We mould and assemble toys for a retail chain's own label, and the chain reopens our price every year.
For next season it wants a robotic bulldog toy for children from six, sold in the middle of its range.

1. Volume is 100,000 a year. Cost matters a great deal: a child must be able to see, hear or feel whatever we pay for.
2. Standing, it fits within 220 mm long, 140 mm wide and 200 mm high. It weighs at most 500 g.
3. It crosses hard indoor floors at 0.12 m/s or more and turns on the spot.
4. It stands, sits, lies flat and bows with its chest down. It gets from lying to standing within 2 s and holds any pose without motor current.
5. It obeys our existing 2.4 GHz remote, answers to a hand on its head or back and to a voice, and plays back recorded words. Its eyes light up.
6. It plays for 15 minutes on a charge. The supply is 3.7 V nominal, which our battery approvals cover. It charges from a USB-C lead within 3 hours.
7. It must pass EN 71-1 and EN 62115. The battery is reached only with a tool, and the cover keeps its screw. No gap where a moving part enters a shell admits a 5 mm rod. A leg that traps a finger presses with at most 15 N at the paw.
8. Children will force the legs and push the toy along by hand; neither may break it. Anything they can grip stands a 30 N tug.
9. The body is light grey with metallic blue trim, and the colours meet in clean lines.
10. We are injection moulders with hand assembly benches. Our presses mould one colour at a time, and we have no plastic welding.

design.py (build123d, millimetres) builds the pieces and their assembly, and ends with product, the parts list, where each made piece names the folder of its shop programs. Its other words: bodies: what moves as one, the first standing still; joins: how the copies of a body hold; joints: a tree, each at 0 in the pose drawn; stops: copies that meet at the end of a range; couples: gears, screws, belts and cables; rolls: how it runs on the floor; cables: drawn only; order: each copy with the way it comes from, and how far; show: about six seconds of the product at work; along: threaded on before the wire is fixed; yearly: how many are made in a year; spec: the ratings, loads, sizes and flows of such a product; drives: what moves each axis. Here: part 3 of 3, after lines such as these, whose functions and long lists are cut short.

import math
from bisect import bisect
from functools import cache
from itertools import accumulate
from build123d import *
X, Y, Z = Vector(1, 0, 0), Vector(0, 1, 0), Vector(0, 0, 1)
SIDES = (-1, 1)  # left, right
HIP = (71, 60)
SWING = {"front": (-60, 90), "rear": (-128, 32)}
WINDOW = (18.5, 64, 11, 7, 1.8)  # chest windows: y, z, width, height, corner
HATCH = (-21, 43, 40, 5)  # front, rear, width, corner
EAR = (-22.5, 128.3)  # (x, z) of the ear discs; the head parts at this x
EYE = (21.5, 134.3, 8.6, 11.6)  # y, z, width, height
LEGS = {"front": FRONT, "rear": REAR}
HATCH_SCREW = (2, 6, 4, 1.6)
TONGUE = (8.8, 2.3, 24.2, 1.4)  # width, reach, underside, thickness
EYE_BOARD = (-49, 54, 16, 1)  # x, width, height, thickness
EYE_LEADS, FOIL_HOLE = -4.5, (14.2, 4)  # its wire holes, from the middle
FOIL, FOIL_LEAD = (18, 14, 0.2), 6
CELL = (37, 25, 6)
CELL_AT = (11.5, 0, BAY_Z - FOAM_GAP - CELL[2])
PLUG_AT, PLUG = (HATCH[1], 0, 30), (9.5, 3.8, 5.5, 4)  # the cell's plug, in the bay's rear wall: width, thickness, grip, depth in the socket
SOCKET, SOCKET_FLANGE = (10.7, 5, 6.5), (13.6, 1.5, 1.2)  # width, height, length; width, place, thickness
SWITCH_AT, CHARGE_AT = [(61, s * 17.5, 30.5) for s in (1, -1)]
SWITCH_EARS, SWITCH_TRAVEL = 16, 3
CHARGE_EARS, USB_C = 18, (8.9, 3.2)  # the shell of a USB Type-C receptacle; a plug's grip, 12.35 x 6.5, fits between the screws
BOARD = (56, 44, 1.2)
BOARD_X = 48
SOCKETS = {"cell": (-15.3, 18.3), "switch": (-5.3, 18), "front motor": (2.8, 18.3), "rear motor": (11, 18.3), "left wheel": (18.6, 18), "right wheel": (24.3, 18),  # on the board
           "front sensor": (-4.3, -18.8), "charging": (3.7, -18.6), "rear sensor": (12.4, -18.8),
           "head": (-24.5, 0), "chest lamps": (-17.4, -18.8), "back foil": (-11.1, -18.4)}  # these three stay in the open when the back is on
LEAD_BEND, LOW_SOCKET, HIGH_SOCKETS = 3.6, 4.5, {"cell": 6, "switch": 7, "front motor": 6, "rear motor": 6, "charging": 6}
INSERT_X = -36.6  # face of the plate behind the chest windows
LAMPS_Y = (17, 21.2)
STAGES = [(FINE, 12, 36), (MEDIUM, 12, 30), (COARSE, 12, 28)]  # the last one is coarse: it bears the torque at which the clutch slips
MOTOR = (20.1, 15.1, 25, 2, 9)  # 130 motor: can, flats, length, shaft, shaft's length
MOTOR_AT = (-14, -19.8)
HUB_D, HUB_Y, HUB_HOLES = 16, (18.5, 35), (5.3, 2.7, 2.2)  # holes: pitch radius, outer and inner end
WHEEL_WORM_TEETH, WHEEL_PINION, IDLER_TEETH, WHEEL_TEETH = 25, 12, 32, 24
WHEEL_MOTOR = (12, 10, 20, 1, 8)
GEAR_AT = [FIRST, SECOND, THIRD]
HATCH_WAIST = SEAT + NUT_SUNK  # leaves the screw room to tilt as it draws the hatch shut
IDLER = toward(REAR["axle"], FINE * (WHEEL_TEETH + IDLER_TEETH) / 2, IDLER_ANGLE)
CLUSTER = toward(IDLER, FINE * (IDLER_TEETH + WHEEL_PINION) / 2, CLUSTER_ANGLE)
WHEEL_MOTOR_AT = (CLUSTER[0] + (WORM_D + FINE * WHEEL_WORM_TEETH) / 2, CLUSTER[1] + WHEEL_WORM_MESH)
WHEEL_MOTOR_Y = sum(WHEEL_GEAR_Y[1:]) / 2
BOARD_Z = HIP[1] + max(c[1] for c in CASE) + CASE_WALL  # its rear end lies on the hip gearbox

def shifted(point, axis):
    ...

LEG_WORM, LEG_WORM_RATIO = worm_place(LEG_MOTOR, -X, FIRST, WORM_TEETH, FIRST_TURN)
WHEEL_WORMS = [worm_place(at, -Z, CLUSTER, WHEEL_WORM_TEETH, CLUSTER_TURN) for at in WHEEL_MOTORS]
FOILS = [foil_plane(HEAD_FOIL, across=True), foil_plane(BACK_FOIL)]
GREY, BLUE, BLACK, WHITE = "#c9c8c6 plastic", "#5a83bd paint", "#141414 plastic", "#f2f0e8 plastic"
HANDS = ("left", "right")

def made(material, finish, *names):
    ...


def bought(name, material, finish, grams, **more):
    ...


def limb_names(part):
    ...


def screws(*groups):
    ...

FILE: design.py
def put(names, way=None, travel=40, **more):
    return {"put": [names] if isinstance(names, str) else names, **({"from": tuple(way), "travel": travel} if way else {}), **more}


def hinge(name, on, point, y=0, axis=Y, **more):
    return {"name": name, "type": "hinge", "on": on, "moves": name, "at": [point[0], y, point[1]], "axis": tuple(axis), **more}


def follows(body, drive, ratio, *between):
    return {"follows": body, "drive": drive, "ratio": ratio, "between": between}


LEG_MOTOR_NAME = "small brushed DC motor 130 with knurled shaft, 3.7 V, 10500 rpm, 4.6 mN m and 1.5 A at stall"
WHEEL_MOTOR_NAME = "micro brushed DC motor N30 with knurled shaft, 12 x 10 x 20, 3.7 V, 11000 rpm, 2 mN m and 0.8 A at stall"
SENSOR_NAME = "hollow-shaft potentiometer 16 x 16, 10k linear, endless, for a keyed 6 mm hexagon, at mid-track with the key up"
SWITCH_NAME = "slide switch SPDT with tapped ears, 3 A 30 V"
PIECES = {
    **made("ABS", GREY, "Chest cover", "Face shell", "Rear head shell", "Left shoulder ring", "Right shoulder ring", "Left hip ring", "Right hip ring", *limb_names("leg")),
    **made("ABS", BLUE, "Belly", "Back", "Collar", "Battery hatch", "Ear disc", *limb_names("paw")),
    **made("ABS", BLACK, "Nose", "Left ear flap", "Right ear flap", "Ear clamp"),
    **made("ABS", WHITE, "Neck", "Left gearbox half", "Right gearbox half"),
    **made("PC", BLACK, "Visor"),
    **made("PC", "#f6f000 plastic", "Eye lens"),
    **made("PC", "#27466f plastic", "Chest insert"),
    **made("TPE", "black rubber", "Tail", "Tyre", "Microphone boot"),
    **made("acetal (POM)", WHITE, "Leg worm", "Second gear", "Output gear", "Spring seat", "Leg hub", "Wheel worm", "Idler gear"),
    "Leg keeper": {**made("acetal (POM)", WHITE, "Leg keeper")["Leg keeper"], "flexible": True},
    **made("PA6", "#e6dcc0 plastic", "Worm gear", "Third gear", "Clutch dog", "Wheel worm gear", "Wheel gear"),
    **made("acetal (POM)", BLACK, "Front wheel", "Rear wheel"),
    **made("free-cutting steel 11SMnPb30", "zinc steel", "Cross shaft"),
    **made("spring steel", "steel", "Clutch spring"),
    **made("copper", "copper", "Touch foil"),
    **made("FR4", "green", "Main board", "Eye board"),
    "Leg motor": bought(LEG_MOTOR_NAME, "steel", "zinc steel", 16.6),
    "Leg motor shaft": bought(LEG_MOTOR_NAME, "steel", "steel", 0.3),
    "Wheel motor": bought(WHEEL_MOTOR_NAME, "steel", "zinc steel", 7),
    "Wheel motor shaft": bought(WHEEL_MOTOR_NAME, "steel", "steel", 0.07),
    "Angle sensor": bought(SENSOR_NAME, "PA6", "black plastic", 1),
    "Angle sensor rotor": bought(SENSOR_NAME, "acetal (POM)", "white plastic", 0.1),
    "Power switch": bought(SWITCH_NAME, "steel", "zinc steel", 1.4, threads=[{"male": False, "d": 2, "pitch": 0.4, "from": [s * SWITCH_EARS / 2, 0, 0], "to": [s * SWITCH_EARS / 2, 0, 1.2]} for s in SIDES]),
    "Power switch slider": bought(SWITCH_NAME, "PA6", "black plastic", 0.1),
    "Cell": bought("lithium pouch cell 602535, 3.7 V, 0.5 Ah, 10 C, with protection board and thermistor", "cell in aluminium foil", "aluminium", 11),
    "Battery socket": bought("flanged socket, 2.5 mm pitch, 3 poles, 3 A, on leads", "PA6", "white plastic", 0.5),
    "Battery plug": bought("keyed plug, 2.5 mm pitch, 3 poles, 3 A", "PA6", "white plastic", 0.4),
    "Charging socket": bought("USB-C panel socket for power only, with tapped ears and 5.1k on both CC pins, 3 A", "steel", "zinc steel", 1.5,
                              threads=[{"male": False, "d": 2, "pitch": 0.4, "from": [s * CHARGE_EARS / 2, 0, 0], "to": [s * CHARGE_EARS / 2, 0, 1.2]} for s in SIDES]),
    "Speaker": bought("mylar toy speaker, 28 mm across and 5 deep, 8 ohm 0.5 W", "steel", "zinc steel", 5.5),
    "Microphone": bought("electret microphone, 6 mm across and 2.7 high, 2 V 0.5 mA", "aluminium", "aluminium", 0.3),
    "Chest lamp": bought("yellow LED, 3 mm, 2 V 5 mA, leads cropped", "epoxy", "#f6f000 plastic", 0.1),
    "Foam ring": bought("self-adhesive foam ring, 8 x 4.4 x 1", "foam", "black rubber", 0.01),
    "Cell pad": bought("self-adhesive foam pad, 20 x 15 x 1", "foam", "black rubber", 0.03),
    "Hatch pad": bought("self-adhesive foam pad, 20 x 15 x 4", "foam", "black rubber", 0.1),
    "Screw": {"bought": "TAPPING 2.2x6.5"},
    "Hub screw": {"bought": "TAPPING 2.6x8"},
    "Switch screw": {"bought": "ISO7045 M2x3"},
    "Socket screw": {"bought": "ISO7045 M2x3"},
    "Hatch screw": bought("captive pan-head screw M2x6 with a waist of 1.5", "steel", "zinc steel", 0.25,
                          threads=[{"male": True, "d": 2, "pitch": 0.4, "from": [0, 0, -HATCH_WAIST], "to": [0, 0, -HATCH_SCREW[1]]}]),
    "Hatch clip": {"bought": "DIN6799 1.5"},
    "Hatch nut": {"bought": "INSERT M2x4"},
    "Gear pin": {"bought": "ISO2338 2x20"},
    "Front axle": {"bought": "ISO2338 2x14"},
    "Rear pin": {"bought": "ISO2338 2x16"},
    "Short pin": {"bought": "ISO2338 2x12"},
    "Shaft clip": {"bought": "DIN6799 4"},
}

BODIES = {"torso": ["Belly-1"], "power": ["Power switch slider-1"]}
JOINTS = [{"name": "power", "type": "slide", "on": "torso", "moves": "power", "at": SWITCH_AT, "axis": [1, 0, 0], "range": [0, SWITCH_TRAVEL]}]
JOINS = [["Chest insert-1", "Chest cover-1", "press"], *([f"Chest lamp-{k}", "Chest insert-1", "glue"] for k in range(1, 5)), ["Short pin-3", "Tail-1", "press"],
         ["Touch foil-1", "Face shell-1", "glue"], ["Touch foil-2", "Back-1", "glue"], ["Microphone-1", "Microphone boot-1", "press"],
         ["Battery socket-1", "Belly-1", "glue"], ["Cell pad-1", "Belly-1", "glue"], ["Hatch pad-1", "Battery hatch-1", "glue"], *([f"Foam ring-{k}", f"Ear clamp-{k}", "glue"] for k in (1, 2)),
         ["Battery plug-1", "Battery socket-1", "press"],  # plugged in, and held by its contacts and catch
         ["Hatch nut-1", "Belly-1", "press"]]  # knurled, and melted into its boss
COUPLES, DRIVES, STEPS = [], [], {}

# No latch stands behind "after": the controller swings one pair of legs clear before the other comes toward it
for n, (pair, joint, clear) in enumerate((("front", "shoulders", {"hips": -80}), ("rear", "hips", {"shoulders": 90})), 1):
    axis = LEGS[pair]["axis"]
    pins, clips = [f"Gear pin-{3 * n - k}" for k in (2, 1, 0)], [f"Shaft clip-{2 * n - k}" for k in (1, 0)]
    # The output gear counts with the shaft; it turns on it only while the clutch slips
    BODIES[joint] = [f"{name}-{n}" for name in ("Cross shaft", "Output gear", "Clutch dog", "Clutch spring", "Spring seat", "Angle sensor rotor")] + clips
    JOINTS.append(hinge(joint, "torso", axis, range=SWING[pair], after=clear))
    drive, pinion = joint, f"Output gear-{n}"
    for name, at, (_, small, large) in zip(("Third gear", "Second gear", "Worm gear"), GEAR_AT[::-1], STAGES[::-1]):
        body = f"{pair} {name.lower()}"
        BODIES[body] = [f"{name}-{n}"]
        JOINTS.append(hinge(body, "torso", shifted(at, axis)))
        COUPLES.append(follows(body, drive, -large / small, f"{name}-{n}", pinion))
        drive, pinion = body, f"{name}-{n}"
    BODIES[f"{pair} motor"] = [f"Leg motor shaft-{n}", f"Leg worm-{n}"]
    JOINTS.append(hinge(f"{pair} motor", "torso", shifted(MOTOR_AT, axis), axis=-X))
    COUPLES.append(follows(f"{pair} motor", drive, LEG_WORM_RATIO, f"Leg worm-{n}", pinion))
    JOINS += [[f"Leg worm-{n}", f"Leg motor shaft-{n}", "press"], *([pin, f"Left gearbox half-{n}", "press"] for pin in pins),
              *([f"{name}-{n}", f"Cross shaft-{n}", "press"] for name in ("Clutch dog", "Angle sensor rotor"))]
    # 4.6 mN m x 455 x 0.37 = 0.77 N m at 1.5 A, and 138 deg/s unloaded. Rated is a quarter of that load; the driver's 0.91 A give 0.47 N m, and the peak lies under the clutch's slip.
    DRIVES.append({"joint": joint, "by": [f"Leg motor-{n}", f"Leg motor shaft-{n}"], "rated": 0.19, "peak": 0.35, "speed": 104, "brake": False})
    STEPS[f"{pair} gearbox"] = [  # ratchet, bores and teeth are greased as they go in
        {"group": f"{pair} clutch", "steps": [put(f"Cross shaft-{n}"), put(f"Clutch dog-{n}", Y), put(clips[1], -X, 10), put(f"Output gear-{n}", -Y), put(f"Clutch spring-{n}", -Y),
                                              put(f"Spring seat-{n}", -Y), put(clips[0], -X, 10)]},
        {"group": f"{pair} motor", "steps": [put([f"Leg motor-{n}", f"Leg motor shaft-{n}"]), put(f"Leg worm-{n}", -X, 15)]},
        {"group": f"{pair} gearbox", "steps": [
            put(f"Left gearbox half-{n}"), put(pins, Y), put(f"@{pair} motor", Y), put(f"Second gear-{n}", Y), put(f"Worm gear-{n}", Y), put(f"Third gear-{n}", Y), put(f"@{pair} clutch", Y, 50),
            put(f"Right gearbox half-{n}", Y), put(screws(f"{pair} gearbox"), Y), put([f"Angle sensor-{n}", f"Angle sensor rotor-{n}"], -Y), put(screws(f"{pair} sensor"), -Y)]},
        put(f"@{pair} gearbox", Z, 90), put(screws(f"{pair} feet"), Z, 60)]

    for m, (hand, s) in enumerate(zip(HANDS, SIDES), 1):
        leg, out = f"{hand} {pair}", Y * s
        hub, hub_screw, keeper = (f"{name}-{2 * n + m - 2}" for name in ("Leg hub", "Hub screw", "Leg keeper"))
        outer, inner, outer_paw, inner_paw = (f"{leg.capitalize()} {part}-1" for part in ("outer leg", "inner leg", "outer paw", "inner paw"))
        axles = [f"Front axle-{m}"] if pair == "front" else [f"Rear pin-{m}", f"Rear pin-{m + 2}", f"Short pin-{m}"]
        BODIES[joint] += [outer, inner, outer_paw, inner_paw, hub, hub_screw, keeper, *axles, *screws(f"{leg} leg", f"{leg} paw")]
        JOINS += [[hub, f"Cross shaft-{n}", "press"], [keeper, hub, "snap"], *([pin, inner, "press"] for pin in axles)]
        JOINTS.append(hinge(f"{leg} wheel", joint, shifted(LEGS[pair]["axle"], axis), s * LEGS[pair]["wheel_y"]))
        if pair == "front":
            BODIES[f"{leg} wheel"] = [f"Front wheel-{m}"]
            aside, inside = [], [put(f"Front wheel-{m}", out)]
        else:
            BODIES[joint].append(f"Wheel motor-{m}")
            # The wheel counts with its gear; it turns on it only while its leaves click over
            BODIES |= {f"{leg} wheel": [f"Wheel gear-{m}", f"Rear wheel-{m}", f"Tyre-{m}"], f"{hand} idler": [f"Idler gear-{m}"], f"{hand} wheel worm gear": [f"Wheel worm gear-{m}"],
                       f"{hand} wheel motor": [f"Wheel motor shaft-{m}", f"Wheel worm-{m}"]}
            JOINTS += [hinge(f"{hand} {name}", joint, shifted(at, axis), s * WHEEL_MOTOR_Y, way) for name, at, way in (("idler", IDLER, Y), ("wheel worm gear", CLUSTER, Y), ("wheel motor", WHEEL_MOTOR_AT, -Z))]
            COUPLES += [follows(f"{hand} idler", f"{leg} wheel", -WHEEL_TEETH / IDLER_TEETH, f"Idler gear-{m}", f"Wheel gear-{m}"),
                        follows(f"{hand} wheel worm gear", f"{hand} idler", -IDLER_TEETH / WHEEL_PINION, f"Wheel worm gear-{m}", f"Idler gear-{m}"),
                        follows(f"{hand} wheel motor", f"{hand} wheel worm gear", WHEEL_WORMS[m - 1][1], f"Wheel worm-{m}", f"Wheel worm gear-{m}")]
            JOINS += [[f"Wheel worm-{m}", f"Wheel motor shaft-{m}", "press"], [f"Tyre-{m}", f"Rear wheel-{m}", "press"]]
            # 2 mN m x 50 x 0.4 = 0.04 N m at 0.8 A, and 220 rpm unloaded; the driver's 0.39 A set the peak
            DRIVES.append({"joint": f"{leg} wheel", "by": [f"Wheel motor-{m}", f"Wheel motor shaft-{m}"], "rated": 0.015, "peak": 0.019, "speed": 820, "brake": False})
            aside = [{"group": f"{hand} wheel motor", "steps": [put([f"Wheel motor-{m}", f"Wheel motor shaft-{m}"]), put(f"Wheel worm-{m}", -Z, 15)]},
                     {"group": f"{leg} wheel", "steps": [put(f"Rear wheel-{m}"), put(f"Tyre-{m}", out, 12), put(f"Wheel gear-{m}", -out, 12)]}]
            inside = [put(f"Idler gear-{m}", out), put(f"Wheel worm gear-{m}", out), put(f"@{leg} wheel", out), put(f"@{hand} wheel motor", out)]
        STEPS[f"{leg} leg"] = [
            put(f"{hand.capitalize()} {joint[:-1]} ring-1", out), put(screws(f"{leg} ring"), out), *aside,
            {"group": f"{leg} leg", "steps": [put(inner), put(hub, -out), put(hub_screw, out), put(axles, out), *inside, put(outer, out), put(screws(f"{leg} leg"), -out),
                                              put(outer_paw, out), put(inner_paw, -out), put(screws(f"{leg} paw"), -out)]},
            put(f"@{leg} leg", out), put(keeper, path=[[18 if pair == "front" else -18, 0, 0], [0, 0, 50]])]

# A wheel motor's plug goes through the leg's window before the hub is fitted, and through the ring ahead of it.
# With the board in, all leads from below are plugged. The back's foil is plugged once the back is on; the leads of head and lamps while their group hangs 60 mm above its seat.
ORDER = [
    put("Belly-1"), put(["Power switch-1", "Power switch slider-1"], Z, 80), put(["Switch screw-1", "Switch screw-2"], -Z), put("Charging socket-1", Z, 80), put(["Socket screw-1", "Socket screw-2"], -Z),
    put("Hatch nut-1", -Z), put("Battery socket-1", Z, 80), put("Cell pad-1", -Z),
    *STEPS["front gearbox"], *STEPS["rear gearbox"], *STEPS["left rear leg"], *STEPS["right rear leg"], *STEPS["left front leg"], *STEPS["right front leg"],
    put("Main board-1", Z), put(screws("main board"), Z),
    {"group": "back", "steps": [put("Back-1"), put("Touch foil-2", -Z), put("Tail-1", Z, 15), put("Short pin-3", path=[[0, -8.7, 0], [0, 0, -40]])]},
    put("@back", Z, 60), put(screws("back"), -Z, 70),
    {"group": "lamps", "steps": [put("Chest insert-1"), put([f"Chest lamp-{k}" for k in range(1, 5)], X, 10)]},
    {"group": "chest", "steps": [put("Chest cover-1"), put("@lamps", X, 20)]},
    *({"group": f"{hand} clamp", "steps": [put(f"Ear clamp-{k}"), put(f"Foam ring-{k}", Y * s, 10)]} for k, (hand, s) in enumerate(zip(HANDS, SIDES), 1)),
    {"group": "left ear", "steps": [put("Ear disc-1"), put("Speaker-1", Y), put("@left clamp", Y), put(screws("left ear"), Y)]},
    {"group": "microphone", "steps": [put("Microphone boot-1"), put("Microphone-1", Y, 10)]},
    {"group": "right ear", "steps": [put("Ear disc-2"), put("@microphone", -Y), put("@right clamp", -Y), put(screws("right ear"), -Y)]},
    {"group": "head", "steps": [
        put("Face shell-1"), put("Visor-1", -X), put("Nose-1", -X), put(screws("nose"), X, 60), put(["Eye lens-1", "Eye lens-2"], X, 50), put("Eye board-1", X), put(screws("eye board"), X),
        put("Touch foil-1", path=[[0, 0, -5], [30, 0, 0]]), put("@left ear", X, 50), put("@right ear", X, 50), put(["Left ear flap-1", "Right ear flap-1"], X),
        put("Neck-1", X), put("Rear head shell-1", X, 60), put(screws("head"), X, 70), put("Collar-1", -Z), put(screws("neck"), -Z)]},
    {"group": "top", "steps": [put("@chest"), put("@head", Z, 60)]},
    put("@top", Z, 80), put(screws("cover", "collar"), -Z, 70),
    put("Battery plug-1", path=[[-PLUG[3] - 1, 0, 0], [0, 0, -30]]), put("Cell-1", -Z),
    {"group": "hatch", "steps": [put("Battery hatch-1"), put("Hatch pad-1", Z, 10), put("Hatch screw-1", -Z, 15), put("Hatch clip-1", -X, 10)]},
    put("@hatch", turn={"at": [HATCH[1], 0, TONGUE[2] - 1.5], "axis": [0, -1, 0], "angle": 12}, path=[[-3.5, 0, 0], [0, 0, -30]]),
]


def headings(points):
    ways = [(b - a).normalized() for a, b in zip(points, points[1:])]
    return [(a + b).normalized() for a, b in zip([ways[0], *ways], [*ways, ways[-1]])]


def lead(d, colour, *points, turning=0):
    """A smooth wire through the points; so many at its start turn with the hips."""
    points = [Vector(p) for p in points]
    return {"d": d, "finish": f"{colour} rubber", "through": [["hips" if k < turning else "torso", tuple(p), tuple(way)] for k, (p, way) in enumerate(zip(points, headings(points)))]}


def leads(d, colours, start, end, *points, turning=0):
    """Wires side by side; start and end are the steps from terminal to terminal."""
    points = [Vector(p) for p in points]
    ways, run, across = headings(points), [0, *accumulate((b - a).length for a, b in zip(points, points[1:]))], [start.normalized()]
    for way in ways[1:]:
        across.append((across[-1] - way * across[-1].dot(way)).normalized())
    twist = math.atan2(across[-1].cross(end).dot(ways[-1]), across[-1].dot(end))
    fan = lambda step, gone: (step.length - d) * (1 + math.cos(math.pi * min(gone / (step.length + 4), 1))) / 2
    steps = [(side * math.cos(turn := twist * s / run[-1]) + way.cross(side) * math.sin(turn)) * (d + fan(start, s) + fan(end, run[-1] - s)) for side, way, s in zip(across, ways, run)]
    return [lead(d, colour, *[p + step * (k - (len(colours) - 1) / 2) for p, step in zip(points, steps)], turning=turning) for k, colour in enumerate(colours)]


def plugged(socket, start, pin=(0, 0)):
    """The last points of a lead: from (x, y) it arches over and down into a socket of the main board."""
    end = Vector(BOARD_X, 0, BOARD_Z + BOARD[2]) + Vector(SOCKETS[socket]) + Vector(pin)
    back = (Vector(*start, end.Z) - end).normalized()
    return [end + Z * HIGH_SOCKETS.get(socket, LOW_SOCKET) + (back * (1 - math.cos(a)) + Z * math.sin(a)) * LEAD_BEND for a in (math.pi / 2, math.pi / 4, 0)] + [end]


def over_edge(socket, ahead=5):
    """The same for a lead that comes up past the board's side."""
    x, y = SOCKETS[socket]
    riser = (BOARD_X + x - ahead, math.copysign(BOARD[1] / 2 + 1.4, y))
    arch = plugged(socket, riser)
    return [(*riser, BOARD_Z - 2), (*riser, arch[2].Z), *arch]


def down_neck(pin):
    """From inside the head through the collar to the main board; 90 mm lie in a fold, and reach the socket with the head 60 mm up."""
    fold = [(-14, 88), (0, 87.5), (10, 87.5), (12.5, 90), (10, 92.5), (4, 92.5), (1.5, 95), (4, 97.5), (13, 97), (18, 91.5)]
    return [(-22, 0.6 * pin, 101), (-21, 0.6 * pin, 93.5), *((x, pin, z) for x, z in fold), *plugged("head", (0, pin), (0, pin))[1:]]


def wheel_leads(hand, s):
    (x, z), top = shifted(WHEEL_MOTOR_AT, HIP), HIP[1] + HUB_HOLES[0]
    in_leg = [(x, WHEEL_MOTOR_Y, z + WHEEL_MOTOR[2] + 1.7), (x, WHEEL_MOTOR_Y, top - 3), (x + 1, 45, top + 0.3), (HIP[0] - 1.2, 42, top + 0.7), *((HIP[0], y, top) for y in (38.5, 34, 22, HUB_Y[0]))]
    loop = [(69, 16.7, 65), (65, 16.9, 66), (63.6, 16.9, 69.3), (66.5, 16.9, 71.7), (74, 16.6, 71.3), (79, 16, 73.5), (80.7, 15.5, 79), (80, 14.5, 85)]  # slack for the hip's whole swing
    over = [(77, -9, 89.5), (70, 4, 91)] if s < 0 else []
    return leads(0.8, POWER, X * 2 * WHEEL_MOTOR[0] / 3, X * ZH, *[(u, s * v, w) for u, v, w in in_leg + loop], *over, *plugged(f"{hand} wheel", (70, 4) if over else (80, 13)), turning=len(in_leg))


def foil_lead(plane, *points):
    return lead(0.7, "white", *(plane.from_local_coords((FOIL_LEAD, 0, FOIL[2] + off)) for off in (0, 1.5)), *points)


EH, XH, PH, ZH = 2.5, 2.5, 2, 1.5  # pitch of the JST plugs
POWER, PACK, SENSE, LIGHT = ("red", "black"), ("red", "yellow", "black"), ("black", "white", "red"), ("yellow", "black")
LAMPS = [Vector(INSERT_X + 3.2, y, WINDOW[1]) for y in sorted(s * y for s in SIDES for y in LAMPS_Y)]
TERMINALS = Y * 2 * MOTOR[0] / 3
EYE_BACK = EYE_BOARD[0] + EYE_BOARD[3]
# Rails: VBAT, 3.7 V, from the cell through its plug and J1, the resettable fuse F1, which opens on a short, and the slide switch. It feeds the two motor drivers and the speaker:
#        1.4 A with all running, and 2.8 A with all four motors at their limits; plugs and switch bear 3 A.
#        +3V0, 0.25 A, from the MCP1700; it feeds controller, memory, receiver, microphone, touch chips, angle sensors and lamps.
#        +5V from the USB-C socket on J12: the TP4056 charges the cell with 0.25 A and reads its thermistor, also with the switch off. The motors sleep meanwhile.
# Leg motors: DRV8833 U6, chopped at 0.91 A, two wires each to J3 and J4. Wheel motors: DRV8833 U7, chopped at 0.39 A, two wires through each hub to J5 and J6.
# A jam: the controller sees it by the angle sensor or the wheel's shunt and stops that motor; the chopper alone holds a leg motor to 2 W and a wheel motor to 0.7 W.
# Angle sensors: PA2 and PA3, three wires each to J7 and J8. Head, eight wires to J9: speaker on Q3 from TIM17, microphone on U3, eyes on Q1, and the eye board's touch chip on PC14.
# Chest lamps: Q2 and 47 ohm, in parallel on J10. Back foil: J11 and the touch chip U9, on PC15. No plug fits another socket, but for the two wheels' and the lamps'.
# There are no brakes and no stop button: the friction of worms and motors holds a pose, and the switch cuts all.
CABLES = [
    *leads(1.1, PACK, Z * 1.2, Y * EH, (CELL_AT[0] + CELL[0] / 2, 7, 30.6), (34, 7.2, 30.6), (38.4, 8.4, 30.4), (40.4, 11.3, 29.6), (38, 13.8, 28.6), (34.4, 13, 27.6), (32.6, 9, 26.8), (32.6, 4.5, 27.4),
           (34, 0.8, 29.4), Vector(PLUG_AT) - X * PLUG[2]),  # long enough to lift the cell out before unplugging it
    *leads(1.1, PACK, Y * EH, -X * EH, Vector(PLUG_AT) + X * SOCKET[2], (51, 0.3, 30.2), (52.8, 4, 31.3), (52.3, 9.5, 32.3), (50, 14.6, 34.5), (45, 16.5, 42), (33, 19.5, 62), *over_edge("cell")),
    *leads(1.1, ("red", "red"), X * 4, X * XH, Vector(SWITCH_AT) + (2, 0, 8), Vector(SWITCH_AT) + (2, 0, 10.5), (56, 17.5, 48), (41, 19.5, 67), *over_edge("switch")),
    *leads(1, POWER, X * 4, X * EH, Vector(CHARGE_AT) + Z * 8, Vector(CHARGE_AT) + Z * 10.5, (56, -17.5, 48), (46, -19.5, 67), *over_edge("charging", 9)[:2], *plugged("charging", (40, -20))),
    *leads(1, POWER, TERMINALS, X * PH, (15.8, 0, 45.2), (20.5, 0, 45.2), (27, 2, 50), (30, 13, 61), (26, 19.3, 69), (19.5, 19, 75), (17.5, 18, 82), (21, 16, 88.5), (30, 11.5, 90), (43, 11, 90.5),
           *plugged("front motor", (46, 11))),  # round the board's front edge: the back leaves no room outside its plug
    *leads(1, POWER, TERMINALS, X * 2 * PH, (84.8, 0, 40.2), (88, 0, 40.2), (91.6, 0, 43), (92.5, 0, 52), (91, 2, 72), (86, 6, 81), (78, 8, 85.5), (66, 10, 89), *plugged("rear motor", (64, 10))),
    *(wire for hand, s in zip(HANDS, SIDES) for wire in wheel_leads(hand, s)),
    *leads(0.7, SENSE, Z * 2.5, X * ZH, (11.5, -14.2, 65), (14, -14.2, 65), (19, -18, 66), (25, -20, 67.5), (34, -20.5, 71.5), *over_edge("front sensor")),
    *leads(0.7, SENSE, Z * 2.5, X * ZH, (80.5, -14.2, 60), (83, -14.2, 60), (87.5, -14, 64.5), (87, -13.5, 75), (81, -10.5, 85), (70, -11, 89), *plugged("rear sensor", (68, -11), (-ZH / 2, 0))),
    *leads(0.7, ("blue", "blue"), X * 3, Y * ZH, (EAR[0], -32.2, 119.3), (EAR[0], -29, 118), (EAR[0], -22, 112), (EAR[0], -8, 109), (EAR[0], 2, 106), *down_neck(3 * ZH)),
    *leads(0.7, ("grey", "black"), X * 2.2, Y * ZH, (EAR[0], 32.9, EAR[1]), (EAR[0], 24, EAR[1]), (-21, 12, 127), (-19, 0, 117), (-20, -3, 107), *down_neck(-3 * ZH)),
    *leads(0.7, ("white", "red", "black", "yellow"), Y * 3.6, Y * ZH, (EYE_BACK, 0, EYE[1] + EYE_LEADS), (-44, 0, EYE[1] + EYE_LEADS), (-32, 0, 122), (-25, 0, 108), *down_neck(0)),
    foil_lead(FOILS[0], (-33.5, -9, 158), (-38, -13, 143), (-44, -FOIL_HOLE[0], EYE[1] + FOIL_HOLE[1]), (EYE_BACK, -FOIL_HOLE[0], EYE[1] + FOIL_HOLE[1])),
    foil_lead(FOILS[1], (51, -1, 91.5), (40, -4, 93), (30, -7, 95), (26, -11, 94.5), (29, -14.5, 92), *plugged("back foil", (29, -14.5), (-0.5, 0))),  # hangs out at the back's front edge
    *leads(0.7, LIGHT, Z * 2.54, X * ZH, LAMPS[1], (-32, -15.8, 64.6), (-30.6, -13.7, 68), (-30, -13.4, 74), (-29.5, -12.6, 81), (-26.5, -9.5, 86), (-20, -8, 88), (10, -10, 89), (22, -16, 89.8),
           *plugged("chest lamps", (22, -16))),
    *(wire for a, b in zip(LAMPS, LAMPS[1:]) for wire in leads(0.7, LIGHT, Z * 2.54, Z * 2.54, a, b)),
]

product = {
    "name": "Robot bulldog toy",
    "yearly": 100000,
    "pieces": PIECES,
    "bodies": BODIES,
    "joins": JOINS,
    "joints": JOINTS,
    "stops": [{"joint": "power", "at": end, "between": ["Power switch slider-1", "Power switch-1"]} for end in (0, SWITCH_TRAVEL)],
    "couples": COUPLES,
    "drives": DRIVES,
    "rolls": {"along": [-1, 0, 0], "wheels": [[f"{hand} {pair} wheel", f"{tread}-{m}"] for pair, tread in (("front", "Front wheel"), ("rear", "Tyre")) for m, hand in enumerate(HANDS, 1)]},
    "cables": CABLES,
    "order": ORDER,
    "show": [{"move": {"power": SWITCH_TRAVEL}, "seconds": 0.3}, {"light": True, "seconds": 0.4}, {"move": {"roll": 90}, "seconds": 1}, {"move": {"shoulders": 55, "hips": -90}, "seconds": 1.4},
             {"move": {"shoulders": 85, "hips": 15}, "seconds": 1.4}, {"move": {"shoulders": 0, "hips": 0}, "seconds": 1.2}, {"move": {"roll": 0}, "seconds": 1}],
    "spec": {"size": [193, 126, 175], "grams": 450, "volts": 3.7, "run_hours": 0.25},
}
